Hand-over after the visit to the robot-kit brand.

They need a sub-micro serial bus servo, a small rotary actuator that goes to a commanded angle, for the joints and grippers of a desktop robot. It is sold under their name and built by us, 100,000 a year. It is a mid-priced product: cost counts, but a joint that fails in a child's hands comes back as a return.

At 6 V:
- 0.177 N m at stall and 0.059 N m rated, which is 0.6 kg on a 10 mm arm
- 1.4 W at rated load
- 1,020 deg/s with no load
- any angle within 270 degrees, read to half a degree, and endless turning as a wheel drive
- it must protect itself when someone holds the arm

The host supplies 3.7 to 6 V and talks over one half-duplex TTL line at up to 500 kbit/s.

What it fits:
- A split frame plate closes round the body with an opening of 21.8 x 11.9 mm. Two M1.6 screws sit 26.8 mm apart. The output axis is 4.95 mm from the midpoint between them.
- 14 mm is free below the mounting face and 13 mm above it, output included. Overall, 34 x 13 mm in plan.
- Their horns have a 28-tooth, 3.9 mm spline and an M1.6 screw.
- The lead leaves below the plate at the output end and reaches a socket 130 mm away, with a three-way 5264 plug.
- A 5 x 9 mm address label must be readable from above.

Mass is 10 g at most. Use is indoors and dry, from -10 to +50 C.

We are a contract maker of small drives. We have sheet-metal presses, die casting, bar lathes, gear cutting, plastics moulding and assembly lines. Outside firms supply springs, bearings, motors, sintered and powder-metal parts, plating, rubber and electronics.

The designer's answer:

**What the horn asks of the motor**

1. *Load cases.* Rated load is 0.6 x 9.81 x 10 = 59 N mm. Stall, 177 N mm, sizes the teeth. The no-load speed of 1,020 deg/s is 170 rpm.

2. *Motor.* A coreless motor, 8 mm across and 8 long, runs at 54,400 rpm and stalls at 0.85 mN m. The speed asks for about 320:1, and I use 318.75:1. With 70% efficiency, an estimate for greased teeth and plain bores, stall gives 0.85 x 318.75 x 0.7 = 190 N mm. That is 7% over the need. The motor stands upright. Lying down, it would fill the same 8 x 8 mm in plan and need a crown gear.

**Four meshes in 9.7 mm**

3. *Number of stages.* The last pair is 8:25, with module 0.3 for strength. With only three meshes, the other two would have to make about 10:1 each. That means 100-tooth wheels, 15 mm across even at module 0.15, and the product may be only 13 mm wide. Four meshes keep every wheel under 8.6 mm.

4. *Folding the train.* Strung out in a line, the centres add up to 4.7 + 5 + 5 + 5 = 19.7 mm. From the fixed output axis that runs past the far mounting screw. So the train folds: the first and third gears share one pin, and the second turns on the output axis, under the output gear. Motor and output are then 9.7 mm apart. The first wheel's tips clear the sensor shaft by 0.16 mm.

5. *Teeth follow the force.*

| Mesh | Teeth | Module | Face, mm | Tooth force at stall | Materials |
|---|---|---|---|---|---|
| Motor to first | 10:51 | 0.15 | 0.8 | 0.85 / 0.77 = 1.1 N | brass on acetal |
| First to second | 11:55 | 0.15 | 0.6 | 4.3 / 0.83 = 5 N | brass on steel |
| Second to third | 10:40 | 0.2 | 1.1 | 21.7 / 1.0 = 22 N, before losses | steel on steel |
| Third to output | 8:25 | 0.3 | 2.4 | 177 / 3.79 = 47 N | steel on brass |

Only the first wheel can be plastic. Pinion profiles are shifted outward, which thickens the roots and leaves a rim over the bore. The brass output roots see an estimated 145 MPa at stall, still to be tested.

**Holding the axes without ball bearings**

6. *Gear pin.* A hardened 0.8 x 8 mm pin is shut between a blind seat in the deck and the top cover. At stall its upper end pushes sideways with about 35 N. Straight in ABS that would be 35 / (0.8 x 0.65) = 67 MPa, above yield. A brass bush in a 2.8 mm seat brings it to 35 / (2.8 x 0.7) = 18 MPa.

7. *Output.* The 4.18 mm brass journal runs greased in a 4.2 mm bore in the cover. The sensor's hardened 1.2 mm shaft guides its lower end. A push on the horn goes through that shaft's tip and collar, the sensor's bush and its nut into the deck, past the gears. A pull is stopped by the output's flange under the cover.

8. *Centres.* The meshes tolerate centres only 0.075 to 0.12 mm too wide. The three holes in the middle case that set them are therefore reamed in one jig after moulding.

**Reading the angle at the horn**

9. *Sensor.* A potentiometer without stops, with a 300-degree track, sits on the output axis, so it sees the gear play. A 10-bit reading gives 300 / 1,024 = 0.29 degrees. A magnet and chip would wear less, but they would still need a shaft down through the second gear, and that shaft is already here as axle and bearing.

10. *Coupler.* An acetal sleeve, pressed into the output gear, grips the shaft's flat by 0.03 mm. Play here would put a dead band in the control loop.

**A case that opens from both sides**

11. *Three parts.* Gears go in above a 1 mm deck; motor, sensor and wiring go in below. The covers close on seams at 3.6 and 12.6 mm above the base. Four 1 x 15 mm screws run up from the base into the top cover, clear of the label and the horn. ABS is light and takes their threads. Ears on the top cover, level with the upper seam, lie on the frame plate.

12. *Height.* The shoulder is at 17.6 mm. Only a two-lobed turret over the output and the pin rises to 20.5.

**Stall heat, board and lead**

13. *Board.* It lies flat in the bottom cover with its parts facing down. A silicone pad, squeezed from 0.65 to 0.5 mm, leads the motor's heat to a thermistor. The controller opens the bridge at 70 C and after 1 s of stall. One second at 0.85 A x 6 V is 5 J, which warms the 0.35 g rotor by about 40 K.

14. *Wires.* Two go to the motor and three to the sensor. They are soldered. The lead's 0.9 mm cores are pinched in a 0.7 mm notch at the lower seam, so a pull does not reach the solder.

**Making 100,000 a year**

- Case parts: ABS, injection moulded, walls mostly 1.0 to 1.1 mm, 0.6 degrees of draft. The output's bore is reamed.
- First wheel and coupler: acetal, moulded, with each gate in a pocket below the working surface.
- Motor pinion and first pinion: brass C360 bar, turned, reamed, teeth broached.
- Output gear: the same brass, turned in one piece, wheel hobbed, spline broached.
- Second and third gears: steel, metal injection moulded with wheel and pinion in one, bores reamed.
- Pin bush: brass, turned and reamed.
- Board: FR4, four layers. Pad: die cut.
- Bought: motor, potentiometer and nut, gear pin, screws, lead with plug.

**Assembly and service**

1. Press the pinion on the motor, the first pinion into its wheel, the coupler into the output gear and the bush into the top cover.
2. Press motor and wired potentiometer up into the middle case, and fit the nut from above.
3. Set the pin, then drop on the first, second and third gears, greased.
4. Push on the output gear and fit the top cover.
5. Solder the wires and lead with the board beside the case. Set the board in the bottom cover, stick on the pad, close and drive the screws.
6. Teach the zero, then test travel, current and torque.

The same four screws open it for a gear change. Their threads are formed in plastic and stand only a few refits.

**Check against the brief**

- Stall torque 0.177 N m: 0.19 calculated cold; to be tested, as the margin rests on the 70%. The 40 K of a one-second stall add 16% to the winding's resistance and leave 0.16: missed warm, so the faster motor below must make it up.
- Rated 0.059 N m: a third of stall; endurance and heating to be tested.
- 1.4 W at rated load: 1.2 W calculated; to be measured. Full drive would take 0.28 A x 6 V = 1.7 W. The brief sets no speed under load, so at rated load, which the controller knows from duty and speed, it slows the arm until the bridge is on for 70% of the time: 0.7 x 1.7 = 1.2 W, which leaves some room for the faster motor below. The arm then turns at about (0.7 - 0.28 / 0.85) x 1,024 = 380 deg/s.
- 1,020 deg/s: 54,400 / 318.75 x 6 = 1,024 before gear drag, which will take more than the 0.4% to spare: missed. The motor needs a faster winding, chosen once the drag of a greased train is measured. It will draw more current and stall harder, so the controller must hold the stall to the present 0.19 N m, to spare the teeth and the rotor.
- 270 degrees and endless turning: met, with a 300-degree track and no stops. The track's life at 10,200 turns an hour must be asked of its maker.
- Half a degree: the reading steps by 0.29 degrees; the track's linearity is to be tested. Half a degree is 0.17% of the track; carbon tracks often stray by 1%, so the controller needs a correction table.
- Stall protection, supply range and bus: to be tested with the firmware.
- Plate opening: met, 21.6 x 11.7 mm, 0.1 clear a side. Screw pitch and output position: met, 26.8 and 4.95 mm.
- Height: met, 12.6 mm of 14 below the mounting face and 11.1 of 13 above. Plan: met, 30.3 x 11.7 mm of 34 x 13.
- Spline, horn screw and plug: met, 28 teeth on 3.9 mm, M1.6, three-way 5264.
- Lead: met, 146 mm outside the case for 130, plug included; it leaves at the output end, 9 mm below the mounting face.
- Label: met, recess floor about 5.2 x 9.8 mm for 5 x 9.
- Mass: met, about 9 g of 10: 4.2 bought, 4.6 made.
- -10 to +50 C: not met for the worst case, in the output mesh; to be tested hot, and cold for jamming. All plays and errors together open the second mesh by 0.087 mm and the third, between two sintered gears, by 0.097 mm. ABS at +50 C adds about 0.01. With wheels 0.04 mm smaller, these meshes would let go at 0.09 and 0.098 mm. The second and third wheels therefore have long teeth, 8.58 and 8.26 mm across the tips, and their pinions have deep roots to clear them. Contact lasts to 0.11 mm against the worst 0.087 + 0.01 = 0.097 mm, and to 0.117 mm against 0.097 + 0.01 = 0.107 mm. The output mesh keeps contact only to 0.09 mm. The third gear's bore, the output's journal, the holes' places and two run-outs open it by 0.013 + 0.022 + 0.02 + 0.03 = 0.085 mm, and by 0.095 mm hot. Few units will combine all of these. The output wheel needs longer teeth: 8.08 mm across the tips would keep contact to 0.107 mm and still clear the pinion's roots by 0.05 mm. The first mesh, not shown yet, lets go at 0.075 mm. Bore, motor pilot, places and the pinion's run-out take 0.013 + 0.01 + 0.02 + 0.01 = 0.053 mm, and heat adds almost nothing, as the acetal wheel grows with the case; the moulded wheel's run-out and the motor's bearing play need limits that fit in the rest.
- Price: not costed; needed before release.

Still open: the horn has about 0.85 degrees of tooth play at true centres, and the brand must say whether its joints bear that. Repeated hard stalls will bed in the brass output teeth, and a child forcing the arm loads them beyond stall; if tests of both show growing play, the output gear must be steel.

The missed speed, the warm stall torque, the first and output meshes and the missing price hold up the release, and the model that follows does not have the faster motor or the longer output teeth yet.

design.py (build123d, millimetres) builds the pieces and their assembly, and ends with product, the parts list, where each made piece names the folder of its shop programs. Its other words: bodies: what moves as one, the first standing still; joins: how the copies of a body hold; joints: a tree, each at 0 in the pose drawn; couples: gears, screws, belts and cables; cables: drawn only; order: each copy with the way it comes from, and how far; show: about six seconds of the product at work; part_of: the larger machine; yearly: how many are made in a year; spec: the ratings, loads, sizes and flows of such a product; drives: what moves each axis; tools: tool points with their payload; tolerances: datums, sizes and fits that matter, by piece.

FILE: design.py
"""Sub-micro serial bus servo, wide version: 319:1, 0.177 N m at stall, 270 degrees."""
from collections import namedtuple
from math import acos, cos, hypot, pi, radians, sin, sqrt, tan

from build123d import *


# Case: heights are measured from the base
LENGTH, WIDTH, HEIGHT = 21.6, 11.7, 20.5
CORNER_R, EDGE_R, BLEND_R, SEAM_BREAK = 0.7, 0.25, 0.15, 0.1
LOWER_SEAM, UPPER_SEAM, SHOULDER = 3.6, 12.6, 17.6
DRAFT = 0.6  # degrees
WALL, PLATE = 1.1, 1.0  # upright and level walls
LIP_PLAY = 0.05  # a side, where the case parts locate each other
LEAD_IN, FINE_LEAD_IN = 0.3, 0.1  # the fine one where the wall or the length is under 1

# Axes
OUTPUT_X = (LENGTH - WIDTH) / 2
PIN_X = OUTPUT_X - 5.0
MOTOR_X = PIN_X - 4.7

# Top cover
TAB_SPAN, TAB_W, TAB_T, TAB_R = 30.3, 9.4, 1.5, 0.5
TAB_HOLE_D, TAB_HOLE_PITCH = 1.7, 26.8
BIG_LOBE_D, SMALL_LOBE_D, SMALL_LOBE_X, WAIST_R = 11.2, 6.8, -0.8, 1.0
COLLAR_D, COLLAR_H = 5.4, 0.2
WELL_D = 1.7
WELL_DEPTH = 0.45
LABEL_X, LABEL_L, LABEL_W, LABEL_R, LABEL_DEPTH = -7.25, 5.4, 10.0, 0.5, 0.3
CEILING = SHOULDER - LABEL_DEPTH - PLATE
TURRET_CEILING = HEIGHT - PLATE
BEARING_D, BOSS_Z = 4.2, 18.85  # reamed plain bearing of the output, and the face that keeps the gears down
BUSH_D, BUSH_L, BUSH_GRIP = 2.8, 0.9, 0.04  # brass bush; it spreads the gear pin's 35 N at stall to 18 MPa on the ABS

# Screws and their posts
SCREW_HEAD_D, SCREW_HEAD_H = 1.8, 0.7
SCREW_D, SCREW_L, SCREW_THREAD_PITCH, SCREW_THREAD_L = 1.0, 15.0, 0.3, 5.0
SCREW_INSET = 1.5
SCREW_PITCH_X, SCREW_PITCH_Y = LENGTH - 2 * SCREW_INSET, WIDTH - 2 * SCREW_INSET
SCREW_CLEAR_D, SCREW_PILOT_D, SCREW_PILOT_DEPTH = 1.25, 0.8, 3.8
POST, INSIDE_R, FLOOR_R = 2 * SCREW_INSET, 0.3, 0.2  # from each outer face; the rooms' upright and level corners
RELIEF, RELIEF_H, RELIEF_R, BASE_EDGE_R = 2.5, 0.8, 0.6, 0.5

# Middle case
DECK_Z, DECK_UNDER = UPPER_SEAM, UPPER_SEAM - PLATE
LIP_T, LIP_H = 1.05, 0.6
SEAT_Z, SEAT_PLAY, SEAT_R = 8.6, 0.1, 0.5  # mouths of the motor's and the potentiometer's seats
CRUSH_R, CRUSH_GRIP, CRUSH_PITCH, MOTOR_CRUSH_L = 0.5, 0.09, 3.0, 1.8  # crush ribs in the seats, tight on the size across
PILOT_PLAY = 0.01  # reamed pilots of the motor's nose and the potentiometer's bush
RIB_W, RIB_H, END_RIB_Y, MOTOR_RIB_X = 1.1, 0.95, 2.15, -1.9
CORING_X, CORING_Y, CORING_D = -0.15, 3.7, 1.7
THRUST_D, THRUST_H = 2.6, 0.1  # a boss on the deck and a hub under the first wheel, which keep the brass teeth off the ABS
NUT_WELL_D, NUT_Z = 5.8, 11.3  # takes the potentiometer's nut and its socket, under the first wheel

# Gear train, 318.75:1. The shifts leave 0.14 to 0.17 modules of backlash; long teeth keep each mesh in contact with its centres 0.075 wider.
Gear = namedtuple("Gear", "teeth module pressure_angle shift tip_d root_d")
MOTOR_PINION, FIRST_WHEEL = Gear(10, 0.15, 20, 0.7, 1.97, 1.24), Gear(51, 0.15, 20, -0.04, 8.07, 7.33)
FIRST_PINION, SECOND_WHEEL = Gear(11, 0.15, 20, 0.7, 2.12, 1.35), Gear(55, 0.15, 20, -0.58, 8.58, 7.8)
SECOND_PINION, THIRD_WHEEL = Gear(10, 0.2, 20, 0.6, 2.61, 1.62), Gear(40, 0.2, 20, -0.8, 8.26, 7.3)
THIRD_PINION, OUTPUT_WHEEL = Gear(8, 0.3, 25, 0.21, 3.11, 1.82), Gear(25, 0.3, 25, -0.2, 8.04, 6.67)  # 145 MPa at the brass roots at stall
FIRST_FACE, SECOND_FACE, THIRD_FACE, OUTPUT_FACE = 0.8, 0.6, 1.1, 2.4
END_PLAY, WHEEL_GAP = 0.15, 0.3
THRUST_Z = DECK_Z + THRUST_H
FIRST_Z = THRUST_Z + THRUST_H
SECOND_Z = FIRST_Z + FIRST_FACE + WHEEL_GAP
THIRD_Z = SECOND_Z + SECOND_FACE + WHEEL_GAP
OUTPUT_Z = THIRD_Z + THIRD_FACE + WHEEL_GAP
FIRST_L, SECOND_L, THIRD_L = THIRD_Z - FIRST_Z, OUTPUT_Z - END_PLAY - SECOND_Z, BOSS_Z - END_PLAY - THIRD_Z
MOTOR_PINION_Z, MOTOR_PINION_L = 12.6, 1.2
FIRST_HUB_D, FIRST_HUB_GRIP = 1.9, 0.09  # the first pinion's cut-down teeth bite into its wheel's round hole like a knurl
GATE_X, GATE_POCKET_D, GATE_POCKET_DEPTH = 2.2, 1.2, 0.25  # takes the gate under the moulded wheel
GATE_RELIEF = 0.3  # in the deck, where the gate's stub runs round
GEAR_CHAMFER = 0.15  # on the ends of teeth that slide into mesh
PIN_D, PIN_L = 0.8, 8.0
PIN_Z = BOSS_Z + BUSH_L - END_PLAY - PIN_L  # shut in between two blind seats, clear of the floor of the cover's well
BORE_PLAY = 0.015  # of the idle gears, greased on hardened axles; the third bears 5 MPa at 0.02 m/s at rated load
PIN_BORE_D, BUSH_BORE_D = PIN_D + BORE_PLAY, PIN_D + 0.005

# Output: 28-tooth, 3.9 mm servo spline with an M1.6 horn screw
SPLINE = Gear(28, 0.13, 30, 0.0, 3.9, 3.38)
SPLINE_TOP, SPLINE_Z, SPLINE_CHAMFER = 23.7, 20.8, 0.25
JOURNAL_D = BEARING_D - 0.02  # runs greased in the cover, with no bush
FLANGE_D, FLANGE_TOP = 5.4, BOSS_Z - END_PLAY
HORN_SINK_D = 1.9
HORN_THREAD_D, HORN_THREAD_PITCH = 1.6, 0.35
HORN_THREAD_DEPTH, HORN_DRILL_D, HORN_DRILL_DEPTH = 3.0, 1.25, 4.0
DRILL_POINT = 118

# Acetal coupler in the output gear: it grips the flat of the potentiometer's shaft, so that nothing is lost on a reversal
COUPLER_D, COUPLER_L = 2.8, 2.6  # its seat
FLUTES, FLUTE_DEPTH = 8, 0.15  # the lands between them crush in the seat
COUPLER_BORE_PLAY, COUPLER_FLAT_GRIP = 0.03, 0.03  # the press into the gear closes the bore's play
KEYWAY_W, KEYWAY_FLOOR = 0.8, 1.0  # takes the gate, and clocks it in the press; the floor is measured from the axis

# Motor
MOTOR_D, MOTOR_L, MOTOR_NOSE_D, MOTOR_NOSE_H, MOTOR_SHAFT_D = 8.0, 8.0, 2.5, 0.9, 0.7
MOTOR_PINION_BORE_D = MOTOR_SHAFT_D - 0.01
MOTOR_LEAD_Y, MOTOR_LEAD_Z = (3.1, 2.6), DECK_UNDER - MOTOR_L + 0.4  # where the leads leave the end cap

# Potentiometer: its shaft is the second gear's axle and the output's lower bearing.
# A push on the horn goes past that gear: through the shaft's tip and collar, the bush and the nut, into the deck.
POT_Z, POT_W, POT_H, POT_R = 9.9, 7.0, 2.5, 1.5
POT_BUSH_D, POT_BUSH_TOP, POT_THREAD_Z, POT_THREAD_PITCH = 3.0, 12.35, 11.1, 0.35
NUT_AF, NUT_H = 4.0, 1.0
POT_JOURNAL_D, POT_COLLAR_D, POT_COLLAR_T = 1.6, 2.2, 0.2  # the journal ends in a shoulder for the second gear
POT_SHAFT_D, POT_SHAFT_TOP = 1.2, OUTPUT_Z + COUPLER_L  # bent with 150 MPa at most at rated load, 450 at stall
POT_FLAT, POT_FLAT_L = 0.4, 1.7  # measured from the axis, and from the tip
POT_TAG_Y, POT_TAG_PITCH, POT_TAG_L = 2.4, 1.6, 0.8
POT_BORE_D = POT_SHAFT_D + BORE_PLAY

# Board, pad, wires, lead
BOARD_Z, BOARD_T, BOARD_PLAY = 2.3, 0.8, 0.1
BOARD_TOP = BOARD_Z + BOARD_T
PAD_L, PAD_W, PAD_R, PAD_T = 7.0, 6.0, 1.5, 0.65  # squeezed by 0.15; it insulates, and leads the motor's heat to the board's thermistor
WIRE_D, WIRE_BEND, WIRE_CREST = 0.4, 1.25, 8.2
MOTOR_LANES, MOTOR_HOLES = (-0.35, 0.15), [(-0.4, -3.6), (2.7, -3.6)]
POT_HOLES = [(0.7, 3.6), (2.1, 3.6), (3.5, 3.6)]
CORE_D, CORE_PITCH, LEAD_L = 0.9, 0.95, 150
NOTCH_W, NOTCH_H = 3.2, 0.7  # pinches the cores, and keeps a pull off their pads
LEAD_Z = BOARD_TOP + CORE_D / 2
LEAD_PAD_X, LEAD_PAD_PITCH = 7.2, 1.3
LEAD_BEND, LEAD_HEADING, LEAD_FAN = 3.7, 60, 9.0
COIL_R, COIL_TURNS = 6.8, 2.5
PLUG_L, PLUG_W, PLUG_H, PLUG_PITCH = 7.9, 9.9, 3.3, 2.5  # 5264 pattern

ON_BASE = (Align.CENTER, Align.CENTER, Align.MIN)
HANGING = (Align.CENTER, Align.CENTER, Align.MAX)
UP, DOWN, FRONT, BACK = [0, 0, 1], [0, 0, -1], [0, -1, 0], [0, 1, 0]


def level(z):
    return Plane.XY.offset(z)


def half_pitch(gear):
    return 180 / gear.teeth


def ratio(wheel, pinion):
    return -wheel.teeth / pinion.teeth


def tooth_outline(gear):
    """Involute spur teeth with fully rounded roots; the first tooth lies on +X."""
    angle, step = radians(gear.pressure_angle), 2 * pi / gear.teeth
    base, tip, root = gear.module * gear.teeth / 2 * cos(angle), gear.tip_d / 2, gear.root_d / 2
    involute = lambda a: tan(a) - a
    half = lambda r: (pi / 2 + 2 * gear.shift * tan(angle)) / gear.teeth + involute(angle) - involute(acos(min(base / r, 1)))
    at = lambda r, a: (r * cos(a), r * sin(a))
    rounding = gear.module / 2
    for _ in range(30):  # the circle that touches the root and both flanks; foot is where it leaves them
        centre = root + rounding
        gap, radial_gap = step / 2 - half(centre), step / 2 - half(base)
        roll = sqrt(max(centre**2 - base**2, 0)) - base * gap
        rounding, foot = (base * gap, hypot(base, roll)) if roll > 0 else (centre * sin(radial_gap), centre * cos(radial_gap))
    flank = [foot + (tip - foot) * f for f in (0, 0.1, 0.3, 0.6, 1)]
    with BuildSketch() as outline:
        with BuildLine():
            for k in range(gear.teeth):
                a = k * step
                for side in (-1, 1):
                    Spline([at(r, a + side * half(r)) for r in flank])
                ThreePointArc(at(tip, a - half(tip)), at(tip, a), at(tip, a + half(tip)))
                ThreePointArc(at(foot, a + half(foot)), at(root, a + step / 2), at(foot, a + step - half(foot)))
        make_face()
    return outline.sketch


def half_section(points):
    """A closed outline of (radius, z) points, ready to revolve about Z."""
    with BuildSketch(Plane.XZ) as section:
        Polygon(*points, align=None)
    return section.sketch


def tooth_chamfer(gear, z, size=GEAR_CHAMFER):
    """The section that chamfers the tips at their end z: the upper end, or with a negative size the lower."""
    tip, across = gear.tip_d / 2, abs(size)
    return half_section([(tip - across, z), (tip + across, z - 2 * size), (tip + across, z)])


def room_outline(inset=0.0, post=POST, ribs=False):
    """The inside of the case in plan, between its four screw posts."""
    x, y = LENGTH / 2 - WALL - inset, WIDTH / 2 - WALL - inset
    notch = post - WALL
    quarter = [(x, y - notch), (x - notch, y - notch), (x - notch, y)]
    half = quarter + [(-u, v) for u, v in reversed(quarter)]
    with BuildSketch() as room:
        with BuildLine():
            FilletPolyline(*half, *[(-u, -v) for u, v in half], radius=[INSIDE_R, SCREW_INSET, INSIDE_R] * 4, close=True)
        make_face()
        if ribs:
            with Locations(*rib_places()):
                Rectangle(2 * RIB_H, RIB_W, mode=Mode.SUBTRACT)
            with GridLocations(2 * x, 2 * END_RIB_Y + RIB_W, 2, 2):  # ties the end ribs to the posts
                Rectangle(2 * RIB_H, RIB_W, mode=Mode.SUBTRACT)
    return room.sketch


def drafted_room(height, ribs=False):
    with BuildPart() as room:
        extrude(room_outline(ribs=ribs), amount=height)
        draft([f for f in room.faces() if abs(f.normal_at().Z) < 0.1], Plane.XY, DRAFT)
        fillet(room.edges().group_by(Axis.Z)[-1], FLOOR_R)
    return room.part


def rib_places():
    """Where each rib meets the wall, with +X pointing out of the case."""
    x, y = LENGTH / 2 - WALL, WIDTH / 2 - WALL
    sides = [Location((at, side * y), side * 90) for at in (MOTOR_RIB_X, OUTPUT_X) for side in (-1, 1)]
    ends = [Location((end * x, side * END_RIB_Y), 90 - end * 90) for end in (-1, 1) for side in (-1, 1)]
    return sides + ends


def turret_outline(inset=0.0):
    """Two lobes, blended at the waist by arcs that touch both."""
    big, small, waist = BIG_LOBE_D / 2 - inset, SMALL_LOBE_D / 2 - inset, WAIST_R + inset
    apart = OUTPUT_X - SMALL_LOBE_X
    angle = acos((apart**2 + (small + waist) ** 2 - (big + waist) ** 2) / (2 * apart * (small + waist)))
    centre = Vector(SMALL_LOBE_X, 0) + Vector(cos(angle), sin(angle)) * (small + waist)
    on_small, on_big = (centre + (Vector(x, 0) - centre).normalized() * waist for x in (SMALL_LOBE_X, OUTPUT_X))
    low = lambda p: Vector(p.X, -p.Y)
    with BuildSketch() as turret:
        with BuildLine():
            ThreePointArc(low(on_big), (OUTPUT_X + big, 0), on_big)
            RadiusArc(on_big, on_small, waist)
            ThreePointArc(on_small, (SMALL_LOBE_X - small, 0), low(on_small))
            RadiusArc(low(on_small), low(on_big), waist)
        make_face()
    return turret.sketch


def turret_blend():
    """The small round between the turret and the shoulder; z = 0 is the ceiling under the shoulder."""
    with BuildPart() as blend:
        extrude(turret_outline(-2 * BLEND_R), amount=SHOULDER - CEILING)
        extrude(turret_outline(), amount=HEIGHT - CEILING - PLATE, taper=DRAFT)
        level_edges = blend.edges().filter_by_position(Axis.Z, SHOULDER - CEILING - 0.01, SHOULDER - CEILING + 0.01)
        fillet(Wire.combine(level_edges).sort_by(SortBy.LENGTH)[0].edges(), BLEND_R)
        extrude(turret_outline(-BLEND_R), amount=HEIGHT, mode=Mode.INTERSECT)
    return blend.part


def from_below(x, z):
    return Location((x, 0, z), (180, 0, 0))


def screw_places(z):
    return [(i * SCREW_PITCH_X / 2, j * SCREW_PITCH_Y / 2, z) for i in (-1, 1) for j in (-1, 1)]


def core_pin(d, length):
    """Cuts a drafted hole upward from the current locations."""
    Cone(d / 2, d / 2 - length * tan(radians(DRAFT)), length, align=ON_BASE, mode=Mode.SUBTRACT)


def crush_rib(length):
    """A round rib, mostly sunk in the wall of a seat, with a lead-in at its lower end."""
    with BuildPart() as rib:
        Cylinder(CRUSH_R, length, align=HANGING)
        chamfer(rib.edges().group_by(Axis.Z)[0], LEAD_IN)
    return rib.part


def make_top_cover(stock=0.0):
    """z = 0 is the upper seam. stock: what the mould leaves on the diameter of the reamed bore."""
    up = lambda z: z - UPPER_SEAM
    with BuildPart() as cover:
        with BuildSketch():
            RectangleRounded(LENGTH, WIDTH, CORNER_R)
        extrude(amount=up(SHOULDER), taper=DRAFT)
        fillet(cover.edges().group_by(Axis.Z)[-1], EDGE_R)
        # mounting tabs
        with BuildPart() as tabs:
            with BuildSketch():
                RectangleRounded(TAB_SPAN, TAB_W, TAB_R)
            extrude(amount=TAB_T, taper=DRAFT)
            fillet(tabs.edges().group_by(Axis.Z)[-1], EDGE_R)
        roots = [e for e in cover.edges() if abs(abs(e.center().X) - LENGTH / 2) < 0.05 and 0.1 < e.center().Z < TAB_T + 0.01 and abs(e.center().Y) < TAB_W / 2 + 0.01]
        fillet(roots, EDGE_R)
        with Locations((0, 0, TAB_T)):
            with GridLocations(TAB_HOLE_PITCH, 0, 2, 1):
                Hole(TAB_HOLE_D / 2)
        # turret, collar and label recess
        with BuildSketch(level(up(CEILING))):
            add(turret_outline())
        extrude(amount=HEIGHT - CEILING, taper=DRAFT)
        fillet(cover.edges().group_by(Axis.Z)[-1], EDGE_R)
        with Locations((0, 0, up(CEILING))):
            add(turret_blend())
        with Locations((OUTPUT_X, 0, up(HEIGHT))):
            Cylinder(COLLAR_D / 2, COLLAR_H, align=ON_BASE)
        with Locations((PIN_X, 0, up(HEIGHT))):
            Cylinder(WELL_D / 2, WELL_DEPTH, align=HANGING, mode=Mode.SUBTRACT)
        with BuildSketch(level(up(SHOULDER))):
            with Locations((LABEL_X, 0)):
                RectangleRounded(LABEL_L, LABEL_W, LABEL_R)
        extrude(amount=-LABEL_DEPTH, taper=20, mode=Mode.SUBTRACT)
        # gear room
        add(drafted_room(up(CEILING)), mode=Mode.SUBTRACT)
        with BuildSketch(level(up(CEILING))):
            add(turret_outline(WALL))
        extrude(amount=TURRET_CEILING - CEILING, taper=DRAFT, mode=Mode.SUBTRACT)
        # one boss for the output's journal and the gear pin's bush
        with BuildSketch(level(up(TURRET_CEILING))):
            with Locations((OUTPUT_X, 0)):
                Circle(BEARING_D / 2 + WALL)
            with Locations((SMALL_LOBE_X, 0)):
                Circle((SMALL_LOBE_D - WALL) / 2)
        extrude(amount=BOSS_Z - TURRET_CEILING)
        with Locations((PIN_X, 0, up(BOSS_Z))):
            Cylinder(BUSH_D / 2, BUSH_L, align=ON_BASE, mode=Mode.SUBTRACT)
            Cone(BUSH_D / 2 + FINE_LEAD_IN, BUSH_D / 2, FINE_LEAD_IN, align=ON_BASE, mode=Mode.SUBTRACT)
        with Locations(from_below(OUTPUT_X, up(BOSS_Z))):
            CounterSinkHole((BEARING_D - stock) / 2, BEARING_D / 2 + LEAD_IN, HEIGHT, 90)
        # pilot holes for the case screws
        with Locations(*[Location(p, (180, 0, 0)) for p in screw_places(0)]):
            CounterSinkHole(SCREW_PILOT_D / 2, SCREW_CLEAR_D / 2, SCREW_PILOT_DEPTH, 90)
    return cover.part


def make_middle_case(stock=0.0):
    """z = 0 is the lower seam. stock: what the mould leaves on the diameters of the three reamed holes."""
    up = lambda z: z - LOWER_SEAM
    seat = up(SEAT_Z)
    with BuildPart() as case:
        with BuildSketch():
            RectangleRounded(LENGTH, WIDTH, CORNER_R)
        extrude(amount=up(UPPER_SEAM), taper=DRAFT)
        # lip that locates the top cover, and the gear deck inside it
        with BuildSketch(level(up(UPPER_SEAM))):
            add(room_outline(LIP_PLAY))
        extrude(amount=LIP_H)
        chamfer(case.edges().group_by(Axis.Z)[-1], LEAD_IN)
        with BuildSketch(level(up(DECK_Z))):
            add(room_outline(LIP_PLAY + LIP_T))
            with Locations((PIN_X, 0)):
                Circle(FIRST_WHEEL.tip_d / 2 + 0.15)
        extrude(amount=LIP_H, mode=Mode.SUBTRACT)
        with Locations((PIN_X, 0, up(DECK_Z - GATE_RELIEF))):
            Cylinder(GATE_X + GATE_POCKET_D / 2, GATE_RELIEF, align=ON_BASE, mode=Mode.SUBTRACT)
            Cylinder(THRUST_D / 2, THRUST_H + GATE_RELIEF, align=ON_BASE)
        with Locations((PIN_X, 0, up(THRUST_Z))):
            CounterSinkHole((PIN_D - stock) / 2, PIN_D / 2 + FINE_LEAD_IN, THRUST_Z - PIN_Z, 90)
        with Locations((OUTPUT_X, 0, up(NUT_Z))):
            Cylinder(NUT_WELL_D / 2, DECK_Z - NUT_Z, align=ON_BASE, mode=Mode.SUBTRACT)
        # room for the wiring; the ribs run on past the seam, locate the bottom cover and keep the board down
        add(drafted_room(seat, ribs=True), mode=Mode.SUBTRACT)
        with BuildSketch():
            with Locations(*rib_places()):
                with Locations((-(RIB_H + LIP_PLAY) / 2, 0)):
                    Rectangle(RIB_H - LIP_PLAY, RIB_W)
        extrude(amount=up(BOARD_TOP + BOARD_PLAY))
        # seats of motor and potentiometer, and corings beside them
        with BuildPart(mode=Mode.SUBTRACT) as motor_seat:
            with Locations((MOTOR_X, 0, seat)):
                Cylinder((MOTOR_D + SEAT_PLAY) / 2, DECK_UNDER - SEAT_Z, align=ON_BASE)
            fillet(motor_seat.edges().group_by(Axis.Z)[-1], SEAT_R)
        with BuildSketch(level(seat)):
            with Locations((OUTPUT_X, 0)):
                RectangleRounded(POT_W + SEAT_PLAY, POT_W + SEAT_PLAY, POT_R + SEAT_PLAY / 2)
        extrude(amount=POT_Z - SEAT_Z, mode=Mode.SUBTRACT)
        with Locations((MOTOR_X, 0, up(DECK_UNDER))):
            with PolarLocations((MOTOR_D - CRUSH_GRIP) / 2 + CRUSH_R, 8, start_angle=22.5):
                add(crush_rib(MOTOR_CRUSH_L))
        with Locations((OUTPUT_X, 0, up(POT_Z))):
            with PolarLocations((POT_W - CRUSH_GRIP) / 2 + CRUSH_R, 4):
                with GridLocations(0, CRUSH_PITCH, 1, 2):
                    add(crush_rib(POT_Z - SEAT_Z))
        with Locations((CORING_X, CORING_Y, seat), (CORING_X, -CORING_Y, seat)):
            core_pin(CORING_D, DECK_UNDER - SEAT_Z)
        # pilots, countersunk toward the seats
        for x, z, d in ((MOTOR_X, DECK_UNDER, MOTOR_NOSE_D), (OUTPUT_X, POT_Z, POT_BUSH_D)):
            with Locations(from_below(x, up(z))):
                CounterSinkHole((d + PILOT_PLAY - stock) / 2, d / 2 + LEAD_IN, DECK_Z - z, 90)
        with Locations(*screw_places(0)):
            core_pin(SCREW_CLEAR_D, up(UPPER_SEAM))
        # upper half of the lead's notch
        with Locations((LENGTH / 2, 0, up(LEAD_Z))):
            Box(4 * WALL, NOTCH_W, NOTCH_H, mode=Mode.SUBTRACT)
    return case.part


def make_bottom_cover():
    """z = 0 is the base."""
    with BuildPart() as cover:
        with BuildSketch(level(LOWER_SEAM)):
            RectangleRounded(LENGTH, WIDTH, CORNER_R)
        extrude(amount=-LOWER_SEAM, taper=DRAFT)
        # reliefs for the screw heads, rounded all about
        with BuildSketch():
            with GridLocations(LENGTH, WIDTH, 2, 2):
                RectangleRounded(2 * RELIEF, 2 * RELIEF, RELIEF - SCREW_INSET)
        extrude(amount=LOWER_SEAM, mode=Mode.SUBTRACT)
        fillet([e for e in cover.edges().filter_by(GeomType.LINE) if 0.1 < e.center().Z < LOWER_SEAM - 0.1 and (abs(e.center().X) > LENGTH / 2 - 0.1 or abs(e.center().Y) > WIDTH / 2 - 0.1)], RELIEF_R)
        fillet(cover.edges().group_by(Axis.Z)[0], BASE_EDGE_R)
        with BuildPart() as corners:
            with BuildSketch(level(LOWER_SEAM)):
                RectangleRounded(LENGTH, WIDTH, CORNER_R)
            extrude(amount=RELIEF_H - LOWER_SEAM, taper=DRAFT)
            fillet(corners.edges().group_by(Axis.Z)[0], EDGE_R)
        chamfer(cover.edges().group_by(Axis.Z)[-1], SEAM_BREAK)
        # room for the board, which lies on four corner ledges with its parts below it
        with BuildSketch(level(LOWER_SEAM)):
            add(room_outline())
        extrude(amount=BOARD_Z - LOWER_SEAM, mode=Mode.SUBTRACT)
        chamfer(cover.faces().sort_by(Axis.Z)[-1].inner_wires()[0].edges(), 2 * FINE_LEAD_IN)
        with BuildSketch(level(BOARD_Z)):
            add(room_outline(post=RELIEF + WALL))
        extrude(amount=PLATE - BOARD_Z, mode=Mode.SUBTRACT)
        fillet(cover.edges().filter_by_position(Axis.Z, PLATE - 0.01, PLATE + 0.01), FLOOR_R)
        with Locations(*screw_places(LOWER_SEAM)):
            Hole(SCREW_CLEAR_D / 2)
        # lower half of the lead's notch
        with Locations((LENGTH / 2, 0, LEAD_Z)):
            Box(4 * WALL, NOTCH_W, NOTCH_H, mode=Mode.SUBTRACT)
    return cover.part


def make_motor_pinion():
    with BuildPart() as pinion:
        extrude(tooth_outline(MOTOR_PINION), amount=MOTOR_PINION_L)
        revolve(tooth_chamfer(MOTOR_PINION, MOTOR_PINION_L), Axis.Z, mode=Mode.SUBTRACT)
        with Locations(from_below(0, 0)):
            CounterSinkHole(MOTOR_PINION_BORE_D / 2, MOTOR_PINION_BORE_D / 2 + FINE_LEAD_IN, MOTOR_PINION_L, 90)
    return pinion.part


def make_first_wheel():
    hole = (FIRST_HUB_D - FIRST_HUB_GRIP) / 2
    with BuildPart() as wheel:
        extrude(tooth_outline(FIRST_WHEEL), amount=FIRST_FACE)
        Cylinder(THRUST_D / 2, THRUST_H, align=HANGING)
        with Locations((0, 0, FIRST_FACE)):
            CounterSinkHole(hole, hole + FINE_LEAD_IN, FIRST_FACE + THRUST_H, 90)
        with Locations((GATE_X, 0)):
            Cone(GATE_POCKET_D / 2, GATE_POCKET_D / 2 - 0.1, GATE_POCKET_DEPTH, align=ON_BASE, mode=Mode.SUBTRACT)
    return wheel.part


def make_first_pinion():
    """Its teeth are cut down to a spigot at the lower end."""
    hub, outside = FIRST_HUB_D / 2, FIRST_PINION.tip_d
    with BuildPart() as pinion:
        extrude(tooth_outline(FIRST_PINION), amount=FIRST_L)
        revolve(tooth_chamfer(FIRST_PINION, FIRST_L), Axis.Z, mode=Mode.SUBTRACT)
        spigot = [(hub - FINE_LEAD_IN, 0), (hub, 2 * FINE_LEAD_IN), (hub, FIRST_FACE), (outside, FIRST_FACE), (outside, 0)]
        revolve(half_section(spigot), Axis.Z, mode=Mode.SUBTRACT)
        with Locations(from_below(0, 0)):
            CounterSinkHole(PIN_BORE_D / 2, PIN_BORE_D / 2 + FINE_LEAD_IN, FIRST_L, 90)
    return pinion.part


def compound_gear(wheel, face, pinion, length, bore_d):
    """Wheel and pinion in one piece; z = 0 is the wheel's underside. With no bore_d it is the blank."""
    with BuildPart() as gear:
        extrude(tooth_outline(pinion), amount=length)
        revolve(tooth_chamfer(pinion, length), Axis.Z, mode=Mode.SUBTRACT)
        extrude(tooth_outline(wheel), amount=face)
        if bore_d:
            with Locations(from_below(0, 0)):
                CounterSinkHole(bore_d / 2, bore_d / 2 + FINE_LEAD_IN, length, 90)
    return gear.part


def make_second_gear(bore_d=POT_BORE_D):
    return compound_gear(SECOND_WHEEL, SECOND_FACE, SECOND_PINION, SECOND_L, bore_d)


def make_third_gear(bore_d=PIN_BORE_D):
    return compound_gear(THIRD_WHEEL, THIRD_FACE, THIRD_PINION, THIRD_L, bore_d)


def make_output_gear():
    """Wheel, thrust flange, journal and spline in one piece; the journal's rim shows under the spline. z = 0 is the underside."""
    up = lambda z: z - OUTPUT_Z
    top, point = up(SPLINE_TOP), HORN_DRILL_D / 2 / tan(radians(DRILL_POINT / 2))
    with BuildPart() as gear:
        extrude(tooth_outline(OUTPUT_WHEEL), amount=OUTPUT_FACE)
        revolve(tooth_chamfer(OUTPUT_WHEEL, 0, -GEAR_CHAMFER), Axis.Z, mode=Mode.SUBTRACT)
        Cylinder(FLANGE_D / 2, up(FLANGE_TOP), align=ON_BASE)
        Cylinder(JOURNAL_D / 2, up(SPLINE_Z), align=ON_BASE)
        chamfer(gear.edges().group_by(Axis.Z)[-1], FINE_LEAD_IN)
        with BuildSketch(level(up(SPLINE_Z))):
            add(tooth_outline(SPLINE))
        extrude(amount=SPLINE_TOP - SPLINE_Z)
        revolve(tooth_chamfer(SPLINE, top, SPLINE_CHAMFER), Axis.Z, mode=Mode.SUBTRACT)
        # M1.6 for the horn screw
        with Locations((0, 0, top)):
            CounterSinkHole(HORN_THREAD_D / 2, HORN_SINK_D / 2, HORN_THREAD_DEPTH, 90)
        floor = top - HORN_DRILL_DEPTH
        revolve(half_section([(0, top), (HORN_DRILL_D / 2, top), (HORN_DRILL_D / 2, floor), (0, floor - point)]), Axis.Z, mode=Mode.SUBTRACT)
        # seat of the coupler; its floor stands on the potentiometer's shaft
        with Locations(from_below(0, 0)):
            CounterSinkHole(COUPLER_D / 2, COUPLER_D / 2 + 2 * FINE_LEAD_IN, COUPLER_L, 90)
    return gear.part


def make_sensor_coupler():
    """The shaft is centred by the round part of the bore before it meets the ramp of the flat, which lies toward +Y."""
    bore, flat, ramp = (POT_SHAFT_D + COUPLER_BORE_PLAY) / 2, POT_FLAT - COUPLER_FLAT_GRIP, COUPLER_L - POT_FLAT_L + END_PLAY
    with BuildPart() as coupler:
        Cylinder((COUPLER_D + CRUSH_GRIP) / 2, COUPLER_L, align=ON_BASE)
        chamfer(coupler.edges().group_by(Axis.Z)[-1], LEAD_IN)
        with PolarLocations((COUPLER_D + CRUSH_GRIP) / 2 - FLUTE_DEPTH + CRUSH_R, FLUTES):
            Cylinder(CRUSH_R, COUPLER_L, align=ON_BASE, mode=Mode.SUBTRACT)
        with Locations(from_below(0, 0)):
            CounterSinkHole(bore, bore + 2 * FINE_LEAD_IN, COUPLER_L, 90)
        with BuildSketch(Plane.YZ):
            Polygon((bore + FINE_LEAD_IN, ramp - FINE_LEAD_IN), (flat, ramp + bore - flat), (flat, COUPLER_L), (bore + FINE_LEAD_IN, COUPLER_L), align=None)
        extrude(amount=bore, both=True)
        with Locations((0, KEYWAY_FLOOR, 0)):
            Box(KEYWAY_W, COUPLER_D, COUPLER_L, align=(Align.CENTER, Align.MIN, Align.MIN), mode=Mode.SUBTRACT)
    return coupler.part


def make_gear_pin():
    with BuildPart() as pin:
        Cylinder(PIN_D / 2, PIN_L, align=ON_BASE)
        chamfer(pin.edges().filter_by(GeomType.CIRCLE), FINE_LEAD_IN)
    return pin.part


def make_pin_bush():
    """The outside leads in at the upper end, the bore at the lower."""
    with BuildPart() as bush:
        Cylinder((BUSH_D + BUSH_GRIP) / 2, BUSH_L, align=ON_BASE)
        chamfer(bush.edges().group_by(Axis.Z)[-1], FINE_LEAD_IN)
        with Locations(from_below(0, 0)):
            CounterSinkHole(BUSH_BORE_D / 2, BUSH_BORE_D / 2 + FINE_LEAD_IN, BUSH_L, 90)
    return bush.part


def make_motor_can():
    """Can, end cap and inner magnet; z = 0 is the front face."""
    with BuildPart() as can:
        Cylinder(MOTOR_D / 2, MOTOR_L, align=HANGING)
        fillet(can.edges().group_by(Axis.Z)[-1], SEAT_R + 0.1)
        Cylinder(MOTOR_NOSE_D / 2, MOTOR_NOSE_H, align=ON_BASE)
        chamfer(can.edges().group_by(Axis.Z)[-1], FINE_LEAD_IN)
        revolve(half_section([(0, -7.0), (3.6, -7.0), (3.6, -0.5), (2.9, -0.5), (2.9, -5.8), (0, -5.8)]), Axis.Z, mode=Mode.SUBTRACT)  # room for the cup winding
        Hole(MOTOR_SHAFT_D / 2 + 0.005, MOTOR_L - 0.5)
    return can.part


def make_motor_rotor():
    """Shaft and self-supporting cup winding."""
    top = MOTOR_PINION_Z + MOTOR_PINION_L - DECK_UNDER
    with BuildPart() as rotor:
        with Locations((0, 0, top)):
            Cylinder(MOTOR_SHAFT_D / 2, top + MOTOR_L - 0.55, align=HANGING)
        chamfer(rotor.edges().group_by(Axis.Z)[-1], FINE_LEAD_IN)
        revolve(half_section([(0, -6.8), (3.45, -6.8), (3.45, -0.8), (3.05, -0.8), (3.05, -6.0), (0, -6.0)]), Axis.Z)
    return rotor.part


def make_potentiometer_body():
    """z = 0 is the face that seats under the deck."""
    with BuildPart() as body:
        with BuildSketch():
            RectangleRounded(POT_W, POT_W, POT_R)
        extrude(amount=-POT_H)
        chamfer(body.edges().group_by(Axis.Z)[-1], 2 * FINE_LEAD_IN)
        Cylinder(POT_BUSH_D / 2, POT_BUSH_TOP - POT_Z, align=ON_BASE)
        chamfer(body.edges().group_by(Axis.Z)[-1], 2 * FINE_LEAD_IN)
        with Locations((0, POT_TAG_Y, -POT_H)):
            with GridLocations(POT_TAG_PITCH, 0, 3, 1):
                Box(0.8, 0.3, POT_TAG_L, align=HANGING)
        with Locations((0, 0, -POT_H / 2)):
            Cylinder(2.9, 0.7, mode=Mode.SUBTRACT)  # room for the wiper
        Hole(POT_JOURNAL_D / 2 + 0.005, POT_H - 0.3)
    return body.part


def make_potentiometer_shaft():
    up = lambda z: z - POT_Z
    with BuildPart() as shaft:
        with Locations((0, 0, up(SECOND_Z))):
            Cylinder(POT_JOURNAL_D / 2, up(SECOND_Z) + POT_H - 0.4, align=HANGING)
        Cylinder(POT_SHAFT_D / 2, up(POT_SHAFT_TOP), align=ON_BASE)
        chamfer(shaft.edges().group_by(Axis.Z)[-1], GEAR_CHAMFER)
        with Locations((0, POT_FLAT, up(POT_SHAFT_TOP))):
            Box(POT_SHAFT_D, POT_SHAFT_D, POT_FLAT_L, align=(Align.CENTER, Align.MIN, Align.MAX), mode=Mode.SUBTRACT)
        with Locations((0, 0, up(POT_BUSH_TOP))):
            Cylinder(POT_COLLAR_D / 2, POT_COLLAR_T, align=ON_BASE)
        with Locations((0, 0, -POT_H / 2)):
            Cylinder(2.7, 0.4)  # wiper carrier
    return shaft.part


def make_potentiometer_nut():
    with BuildPart() as nut:
        with BuildSketch():
            RegularPolygon(NUT_AF / 2, 6, major_radius=False)
            Circle(POT_BUSH_D / 2, mode=Mode.SUBTRACT)
        extrude(amount=NUT_H)
    return nut.part


def make_control_board():
    with BuildPart() as board:
        extrude(room_outline(BOARD_PLAY), amount=BOARD_T)
    return board.part


def make_thermal_pad():
    with BuildPart() as pad:
        with BuildSketch():
            RectangleRounded(PAD_L, PAD_W, PAD_R)
        extrude(amount=PAD_T)
    return pad.part


def make_case_screw():
    """z = 0 is the underside of the head; the shank points to -Z."""
    with BuildPart() as screw:
        Cylinder(SCREW_HEAD_D / 2, SCREW_HEAD_H, align=ON_BASE)
        fillet(screw.edges().group_by(Axis.Z)[-1], 0.4)
        Cylinder(SCREW_D / 2, SCREW_L, align=HANGING)
        chamfer(screw.edges().group_by(Axis.Z)[0], 0.2)
        with Locations((0, 0, SCREW_HEAD_H)):  # cross recess
            Box(1.1, 0.25, 0.45, align=HANGING, mode=Mode.SUBTRACT)
            Box(0.25, 1.1, 0.45, align=HANGING, mode=Mode.SUBTRACT)
    return screw.part


def make_lead_plug():
    """Three-way socket housing with two polarising ribs; the cores enter at x = 0."""
    with BuildPart() as plug:
        Box(PLUG_L, PLUG_W, PLUG_H, align=(Align.MIN, Align.CENTER, Align.MIN))
        chamfer(plug.edges().group_by(Axis.X)[-1], LEAD_IN)
        with Locations((PLUG_L / 2, 0, PLUG_H)):
            with GridLocations(0, 3 * PLUG_PITCH, 1, 2):
                Box(PLUG_L - 2, 0.8, 0.6, align=ON_BASE)
        with Locations((0, 0, PLUG_H / 2)):
            with GridLocations(0, PLUG_PITCH, 1, 3):
                Box(2.0, 1.8, 2.0, mode=Mode.SUBTRACT)
        with Locations((PLUG_L, 0, PLUG_H / 2)):
            with GridLocations(0, PLUG_PITCH, 1, 3):
                Box(9.0, 0.9, 0.9, mode=Mode.SUBTRACT)
    return plug.part


def lead_course():
    """(x, y, z, heading, pitch of the cores) along the middle core, from its pad to the plug."""
    course = [(LEAD_PAD_X, 0, LEAD_Z, 0, LEAD_PAD_PITCH), (LENGTH / 2 - WALL, 0, LEAD_Z, 0, CORE_PITCH), (LENGTH / 2, 0, LEAD_Z, 0, CORE_PITCH)]

    def run(length, z, pitch=CORE_PITCH):
        x, y, _, heading, _ = course[-1]
        course.append((x + length * cos(radians(heading)), y + length * sin(radians(heading)), z, heading, pitch))

    def bend(radius, angle, steps, drop=0.0):
        for _ in range(steps):
            x, y, z, heading, pitch = course[-1]
            chord, way = 2 * radius * sin(radians(angle / steps / 2)), radians(heading + angle / steps / 2)
            course.append((x + chord * cos(way), y + chord * sin(way), z - drop / steps, heading + angle / steps, pitch))

    laid = LENGTH / 2 - LEAD_PAD_X + radians(LEAD_HEADING) * LEAD_BEND + 2 * pi * COIL_R * COIL_TURNS + LEAD_FAN + PLUG_L
    bend(LEAD_BEND, LEAD_HEADING, 2)
    run(LEAD_L - laid, LEAD_Z)
    bend(COIL_R, 360 * COIL_TURNS, round(8 * COIL_TURNS), drop=LEAD_Z - CORE_D / 2)
    run(LEAD_FAN, PLUG_H / 2, PLUG_PITCH)
    return course


def lead_core(side):
    return [["case", [x - side * pitch * sin(radians(a)), y + side * pitch * cos(radians(a)), z], [cos(radians(a)), sin(radians(a)), 0]] for x, y, z, a, pitch in lead_course()]


def motor_wire(y, lane, hole):
    """Out of the end cap, and in an arch of slack across the case, at x = lane, into its hole in the board."""
    cap, z, r = MOTOR_X + sqrt(MOTOR_D**2 / 4 - y**2), MOTOR_LEAD_Z, WIRE_BEND
    course = [([cap, y, z], [1, 0, 0]), ([lane - r, y, z], [1, 0, 0]), ([lane, y, z + r], UP), ([lane, y, WIRE_CREST - r], UP),
              ([lane, y - r, WIRE_CREST], FRONT), ([lane, hole[1] + r, WIRE_CREST], FRONT), ([lane, hole[1], WIRE_CREST - r], DOWN), ([*hole, BOARD_TOP], DOWN)]
    return [["case", *point] for point in course]


def sensor_wire(tag, hole):
    """From its tag across the case, and back in a fold of slack to its hole in the board."""
    x, low, r = OUTPUT_X + tag * POT_TAG_PITCH, BOARD_TOP + WIRE_BEND, WIRE_BEND
    course = [([x, POT_TAG_Y, low + 2 * r], FRONT), ([x, r - POT_W / 2, low + 2 * r], FRONT), ([x, -POT_W / 2, low + r], DOWN),
              ([x, r - POT_W / 2, low], BACK), ([hole[0], hole[1] - r, low], BACK), ([*hole, BOARD_TOP], DOWN)]
    return [["case", *point] for point in course]

if __name__ == "__main__":
    screw = make_case_screw()
    plug_x, plug_y, _, plug_heading, _ = lead_course()[-1]
    third_turn = half_pitch(THIRD_WHEEL)  # sets each tooth in a gap
    output_turn = third_turn / ratio(OUTPUT_WHEEL, THIRD_PINION)
    assembly = Compound(children=[
        Location((0, 0, LOWER_SEAM)) * make_middle_case(),  # Middle case-1
        Location((0, 0, UPPER_SEAM)) * make_top_cover(),  # Top cover-1
        Location((0, 0, 0)) * make_bottom_cover(),  # Bottom cover-1
        *[Location(p, (180, 0, 0)) * screw for p in screw_places(RELIEF_H)],  # Case screw
        Location((MOTOR_X, 0, DECK_UNDER)) * make_motor_can(),  # Motor can-1
        Location((MOTOR_X, 0, DECK_UNDER)) * make_motor_rotor(),  # Motor rotor-1
        Location((MOTOR_X, 0, MOTOR_PINION_Z)) * make_motor_pinion(),  # Motor pinion-1
        Location((PIN_X, 0, PIN_Z)) * make_gear_pin(),  # Gear pin-1
        Location((PIN_X, 0, FIRST_Z)) * make_first_wheel(),  # First wheel-1
        Location((PIN_X, 0, FIRST_Z)) * make_first_pinion(),  # First pinion-1
        Location((OUTPUT_X, 0, SECOND_Z)) * make_second_gear(),  # Second gear-1
        Location((PIN_X, 0, THIRD_Z), (0, 0, third_turn)) * make_third_gear(),  # Third gear-1
        Location((PIN_X, 0, BOSS_Z)) * make_pin_bush(),  # Pin bush-1
        Location((OUTPUT_X, 0, OUTPUT_Z), (0, 0, output_turn)) * make_output_gear(),  # Output gear-1
        Location((OUTPUT_X, 0, OUTPUT_Z)) * make_sensor_coupler(),  # Sensor coupler-1
        Location((OUTPUT_X, 0, POT_Z)) * make_potentiometer_body(),  # Potentiometer body-1
        Location((OUTPUT_X, 0, POT_Z)) * make_potentiometer_shaft(),  # Potentiometer shaft-1
        Location((OUTPUT_X, 0, NUT_Z)) * make_potentiometer_nut(),  # Potentiometer nut-1
        Location((0, 0, BOARD_TOP), (180, 0, 0)) * make_control_board(),  # Control board-1
        Location((MOTOR_X, 0, BOARD_TOP)) * make_thermal_pad(),  # Thermal pad-1
        Location((plug_x, plug_y, 0), (0, 0, plug_heading)) * make_lead_plug(),  # Lead plug-1
    ])

MOTOR = "coreless motor 8 x 8, shaft 0.7, 6 V, 54400 rpm, 0.85 A and 0.85 mN m at stall"
POTENTIOMETER = "servo potentiometer 5k linear, 7 mm square, no stops, 300 deg track, bush M3 x 0.35, hardened D shaft 1.2 h5"
MOTOR_PILOT, PIN_SEAT, POT_PILOT = ([x, 0, z - LOWER_SEAM] for x, z in ((MOTOR_X, DECK_Z - PLATE / 3), (PIN_X, DECK_Z - PLATE / 3), (OUTPUT_X, (POT_Z + NUT_Z) / 2)))
JIG_BAND, TURNED_BAND, SINTERED_BAND = 0.04, 0.02, 0.04  # diameters of the position zones
BUSH_SEAT = [PIN_X, 0, BOSS_Z + BUSH_L / 2 - UPPER_SEAM]
BUSH_SEAT_BAND, PRESS_BAND = [-0.034, 0.034], [-0.045, 0.045]  # on the moulded diameters of press fits


def running_true(bore_d, z, band, *gears):
    """A gear's bore is its datum, and the tips of its teeth run true to it within the band. A gear is (teeth, a height within them)."""
    tips = [{"at": [0, 0, height], "d": gear.tip_d, "position": band} for gear, height in gears]
    return {"datums": [[bore_d / 2 + 2 * FINE_LEAD_IN, 0, 0], [0, 0, z]], "features": [{"at": [0, 0, z], "d": bore_d, "size": "H6"}, *tips]}


product = {
    "name": "Sub-micro serial bus servo actuator",
    "yearly": 100000,
    "part_of": "small robot, gripper or model, which feeds it through the lead",
    "pieces": {
        "Middle case": {"folder": "middle_case", "material": "ABS", "finish": "#26272a plastic"},
        "Top cover": {"folder": "top_cover", "material": "ABS", "finish": "#26272a plastic"},
        "Bottom cover": {"folder": "bottom_cover", "material": "ABS", "finish": "#26272a plastic"},
        "Motor pinion": {"folder": "motor_pinion", "material": "brass C360", "finish": "brass"},
        "First wheel": {"folder": "first_wheel", "material": "acetal (POM)", "finish": "white plastic"},
        "First pinion": {"folder": "first_pinion", "material": "brass C360", "finish": "brass"},
        "Second gear": {"folder": "second_gear", "material": "alloy steel 42CrMo4", "finish": "steel"},
        "Third gear": {"folder": "third_gear", "material": "alloy steel 42CrMo4", "finish": "steel"},
        "Output gear": {"folder": "output_gear", "material": "brass C360", "finish": "brass"},
        "Sensor coupler": {"folder": "sensor_coupler", "material": "acetal (POM)", "finish": "white plastic"},
        "Pin bush": {"folder": "pin_bush", "material": "brass C360", "finish": "brass"},
        "Control board": {"folder": "control_board", "material": "FR4", "finish": "green plastic"},
        "Thermal pad": {"folder": "thermal_pad", "material": "silicone", "finish": "grey rubber"},
        "Case screw": {"bought": "precision tapping screw for plastics 1 x 15, pan head 1.8, cross recess", "material": "steel, nickel plated", "finish": "nickel", "grams": 0.1,
                       "threads": [{"male": True, "d": SCREW_D, "pitch": -SCREW_THREAD_PITCH, "from": [0, 0, SCREW_THREAD_L - SCREW_L], "to": [0, 0, -SCREW_L]}]},
        "Gear pin": {"bought": "hardened and ground steel shaft 0.8 h5 x 8, 60 HRC", "material": "bearing steel 100Cr6", "finish": "steel", "grams": 0.03},
        "Motor can": {"bought": MOTOR, "material": "steel, nickel plated", "finish": "nickel", "grams": 1.7},
        "Motor rotor": {"bought": MOTOR, "material": "copper winding on a steel shaft", "finish": "copper", "grams": 0.35},
        "Potentiometer body": {"bought": POTENTIOMETER, "material": "PBT with a carbon track and a brass bush", "finish": "green plastic", "grams": 0.3,
                               "threads": [{"male": True, "d": POT_BUSH_D, "pitch": POT_THREAD_PITCH, "from": [0, 0, POT_THREAD_Z - POT_Z], "to": [0, 0, POT_BUSH_TOP - POT_Z]}]},
        "Potentiometer shaft": {"bought": POTENTIOMETER, "material": "stainless steel 420, hardened", "finish": "steel", "grams": 0.15},
        "Potentiometer nut": {"bought": "potentiometer nut M3 x 0.35, 4 across flats, 1 high", "material": "brass", "finish": "brass", "grams": 0.06,
                              "threads": [{"male": False, "d": POT_BUSH_D, "pitch": POT_THREAD_PITCH, "from": [0, 0, 0], "to": [0, 0, NUT_H]}]},
        # the plug weighs 0.25 g; the rest is that of its three cores, which stand under "cables"
        "Lead plug": {"bought": "servo lead 150 mm, 3 x 28 AWG, with keyed 3-way plug 5264, 2.5 pitch, 3 A", "material": "PA6", "finish": "#e8e4d8 plastic", "grams": 1.2},
    },
    "bodies": {
        "case": ["Middle case-1"],
        "output": ["Output gear-1", "Sensor coupler-1", "Potentiometer shaft-1"],
        "third gear": ["Third gear-1"],
        "second gear": ["Second gear-1"],
        "first gear": ["First wheel-1", "First pinion-1"],
        "rotor": ["Motor rotor-1", "Motor pinion-1"],
    },
    "joins": [
        ["Motor can-1", "Middle case-1", "press"],  # both are gripped by crush ribs; their pilots only centre them
        ["Potentiometer body-1", "Middle case-1", "press"],
        ["Motor pinion-1", "Motor rotor-1", "press"],
        ["First pinion-1", "First wheel-1", "press"],
        ["Sensor coupler-1", "Output gear-1", "press"],
        ["Potentiometer shaft-1", "Sensor coupler-1", "press"],
        ["Pin bush-1", "Top cover-1", "press"],
        ["Thermal pad-1", "Control board-1", "glue"],  # self-adhesive
    ],
    "joints": [
        # 270 degrees under position control; there is no stop, so it also runs on as a wheel motor
        {"name": "output", "type": "hinge", "on": "case", "moves": "output", "at": [OUTPUT_X, 0, TURRET_CEILING], "axis": UP, "range": [-135, 135]},
        {"name": "third gear", "type": "hinge", "on": "case", "moves": "third gear", "at": [PIN_X, 0, THIRD_Z + THIRD_L / 2], "axis": UP},
        # the second gear idles on the potentiometer's shaft, which turns with the output; its angle is counted from the case
        {"name": "second gear", "type": "hinge", "on": "case", "moves": "second gear", "at": [OUTPUT_X, 0, SECOND_Z + SECOND_L / 2], "axis": UP},
        {"name": "first gear", "type": "hinge", "on": "case", "moves": "first gear", "at": [PIN_X, 0, FIRST_Z + FIRST_L / 2], "axis": UP},
        {"name": "rotor", "type": "hinge", "on": "case", "moves": "rotor", "at": [MOTOR_X, 0, DECK_UNDER], "axis": UP},
    ],
    "couples": [
        {"follows": "third gear", "drive": "output", "ratio": ratio(OUTPUT_WHEEL, THIRD_PINION), "between": ["Third gear-1", "Output gear-1"]},
        {"follows": "second gear", "drive": "third gear", "ratio": ratio(THIRD_WHEEL, SECOND_PINION), "between": ["Second gear-1", "Third gear-1"]},
        {"follows": "first gear", "drive": "second gear", "ratio": ratio(SECOND_WHEEL, FIRST_PINION), "between": ["First pinion-1", "Second gear-1"]},
        {"follows": "rotor", "drive": "first gear", "ratio": ratio(FIRST_WHEEL, MOTOR_PINION), "between": ["Motor pinion-1", "First wheel-1"]},
    ],
    # 0.85 mN m x 318.75 x 0.7 (greased teeth 0.87, greased bores 0.81) = 0.19 N m at stall; 54400 rpm / 318.75 = 170 rpm
    "drives": [{"joint": "output", "by": ["Motor can-1", "Motor rotor-1"], "rated": 0.059, "peak": 0.177, "speed": 1020, "brake": False}],
    "tools": [{"on": "Output gear-1", "at": [OUTPUT_X, 0, SPLINE_TOP], "payload_kg": 0.6}],  # the load hangs on the user's horn, 10 mm off the axis
    # Rails:  VIN, 3.7 to 6 V from the host, 0.2 A at rated load, in pulses of 0.28 A, and 0.85 A at stall: red and black cores to J1.
    #         +3V3, from regulator U2, 10 mA: controller U1, bus buffer U3, the potentiometer and the thermistor.
    # Motor:  MOSFET H-bridge Q1 to Q6 (1.7 A) on VIN, pulsed by U1, at rated load for 70% of the time; red and blue wires from J2.
    # Sensor: potentiometer across +3V3, its wiper on U1's 10-bit converter; three wires from J3.
    # Bus:    half-duplex TTL on the white core, through R2 and U3 to U1's serial port.
    # There is no brake, fan or stop button: the host sends torque-off, which opens the bridge, or cuts VIN.
    # Heat:   thermistor R10 lies under the motor's pad, on U1's second converter. U1 opens the bridge at 70 C, and after 1 s of stall (5 W),
    #         which it knows from duty and angle; if U1 hangs, its watchdog resets it, and R8 and R9 hold the bridge open.
    # The five inner wires are 16 long, so that the board can lie beside the open case.
    "cables": [
        *[{"d": CORE_D, "finish": f"{colour} plastic", "through": lead_core(side)} for side, colour in ((-1, "white"), (0, "red"), (1, "black"))],
        *[{"d": WIRE_D, "finish": f"{colour} plastic", "through": motor_wire(y, lane, hole)} for y, lane, hole, colour in zip(MOTOR_LEAD_Y, MOTOR_LANES, MOTOR_HOLES, ("blue", "red"))],
        *[{"d": WIRE_D, "finish": f"{colour} plastic", "through": sensor_wire(tag, hole)} for tag, hole, colour in zip((-1, 0, 1), POT_HOLES, ("black", "yellow", "red"))],
    ],
    # The potentiometer goes in with its wires on. Teeth, bores and journal are greased. The output gear is pushed on with 20 N; the zero is taught afterwards.
    # The board lies beside the case while the lead and the five wires are soldered to it, one by one and in sight. It is then set in the bottom cover's pocket,
    # and the wires fold in as the cover closes. Only the solid pieces have steps
    "order": [
        {"put": ["Middle case-1"]},
        {"group": "motor", "steps": [{"put": ["Motor can-1", "Motor rotor-1"]}, {"put": ["Motor pinion-1"], "from": UP, "travel": 3}]},
        {"put": ["@motor"], "from": DOWN, "travel": 14},
        {"put": ["Potentiometer body-1", "Potentiometer shaft-1"], "from": DOWN, "travel": 18},
        {"put": ["Potentiometer nut-1"], "from": UP, "travel": 9},
        {"put": ["Gear pin-1"], "from": UP, "travel": 5},
        {"group": "first gear", "steps": [{"put": ["First wheel-1"]}, {"put": ["First pinion-1"], "from": UP, "travel": 3}]},
        {"put": ["@first gear"], "from": UP, "travel": 8},
        {"put": ["Second gear-1"], "from": UP, "travel": 8},
        {"put": ["Third gear-1"], "from": UP, "travel": 8},
        {"group": "output gear", "steps": [{"put": ["Output gear-1"]}, {"put": ["Sensor coupler-1"], "from": DOWN, "travel": 4}]},
        {"put": ["@output gear"], "from": UP, "travel": 5},
        {"group": "top", "steps": [{"put": ["Top cover-1"]}, {"put": ["Pin bush-1"], "from": DOWN, "travel": 8}]},
        {"put": ["@top"], "from": UP, "travel": 13},
        {"put": ["Lead plug-1"], "from": UP, "travel": 10},
        {"group": "base", "steps": [{"put": ["Bottom cover-1"]}, {"put": ["Control board-1"], "from": UP, "travel": 3}, {"put": ["Thermal pad-1"], "from": UP, "travel": 3}]},
        {"put": ["@base"], "from": DOWN, "travel": 8},
        {"put": [f"Case screw-{k}" for k in (1, 2, 3, 4)], "from": DOWN, "travel": 18},
    ],
    # The finest mesh, first pinion to second wheel, keeps contact with its centres 0.11 wider. At worst they open by 0.087:
    # two bores 0.025, the potentiometer's journal and pilot 0.012, the holes' places 0.02, and two run-outs 0.03.
    # Second pinion to third wheel, with run-outs of 0.04, opens by 0.097 and keeps contact to 0.117. ABS at +50 C adds 0.01 to each.
    # Third pinion to output wheel opens by 0.085: one bore 0.013, the output's journal 0.022, places 0.02, run-outs 0.03.
    # Hot, that makes 0.095, and it keeps contact only to 0.09: the output wheel still needs longer teeth.
    # Each mesh bears centres 0.05 closer or more, with its running play; places and run-outs together scatter by 0.035.
    "tolerances": {
        "Middle case": {"datums": [[0, WIDTH / 2 - WALL / 2, UPPER_SEAM - LOWER_SEAM], PIN_SEAT, POT_PILOT],
                        "features": [{"at": at, "d": size, "size": "H7", "position": JIG_BAND}
                                     for at, size in ((MOTOR_PILOT, MOTOR_NOSE_D + PILOT_PLAY), (PIN_SEAT, PIN_D), (POT_PILOT, POT_BUSH_D + PILOT_PLAY))]},
        "Top cover": {"datums": [[0, WIDTH / 2 - WALL / 2, 0], BUSH_SEAT],
                      "features": [{"at": [OUTPUT_X, 0, TURRET_CEILING - UPPER_SEAM], "d": BEARING_D, "size": "H7", "position": JIG_BAND},
                                   {"at": BUSH_SEAT, "d": BUSH_D, "size": BUSH_SEAT_BAND}]},
        "First wheel": {"features": [{"at": [0, 0, FIRST_FACE / 2], "d": FIRST_HUB_D - FIRST_HUB_GRIP, "size": PRESS_BAND}]},
        "Sensor coupler": {"features": [{"at": [0, 0, COUPLER_L / 4], "d": size, "size": PRESS_BAND} for size in (COUPLER_D + CRUSH_GRIP, POT_SHAFT_D + COUPLER_BORE_PLAY)]},
        "Motor pinion": running_true(MOTOR_PINION_BORE_D, MOTOR_PINION_L / 2, TURNED_BAND, (MOTOR_PINION, MOTOR_PINION_L / 2)),
        "First pinion": running_true(PIN_BORE_D, FIRST_L / 2, TURNED_BAND, (FIRST_PINION, SECOND_Z - FIRST_Z)),
        "Second gear": running_true(POT_BORE_D, SECOND_L / 2, SINTERED_BAND, (SECOND_WHEEL, SECOND_FACE / 2), (SECOND_PINION, SECOND_L / 2)),
        "Third gear": running_true(PIN_BORE_D, THIRD_L / 2, SINTERED_BAND, (THIRD_WHEEL, THIRD_FACE / 2), (THIRD_PINION, THIRD_L / 2)),
        "Output gear": {"datums": [[FLANGE_D / 2 - LEAD_IN, 0, FLANGE_TOP - OUTPUT_Z], [JOURNAL_D / 2, 0, TURRET_CEILING - OUTPUT_Z]],
                        "features": [{"at": [JOURNAL_D / 2, 0, TURRET_CEILING - OUTPUT_Z], "size": "h7"},
                                     {"at": [0, 0, COUPLER_L / 2], "d": COUPLER_D, "size": "H8", "position": TURNED_BAND}]},
    },
    "show": [{"move": {"output": 135}, "seconds": 1.5}, {"move": {"output": -135}, "seconds": 2.5}, {"move": {"output": 45}, "seconds": 1.2}, {"move": {"output": 0}, "seconds": 0.8}],
    # watts: at rated load; newton_metres: at stall
    "spec": {"grams": 8.8, "volts": 6, "watts": 1.4, "celsius": [-10, 50], "mates": [["Output gear-1", "M1.6"]], "loads": [{"joint": "output", "newton_metres": 0.177}]},
}
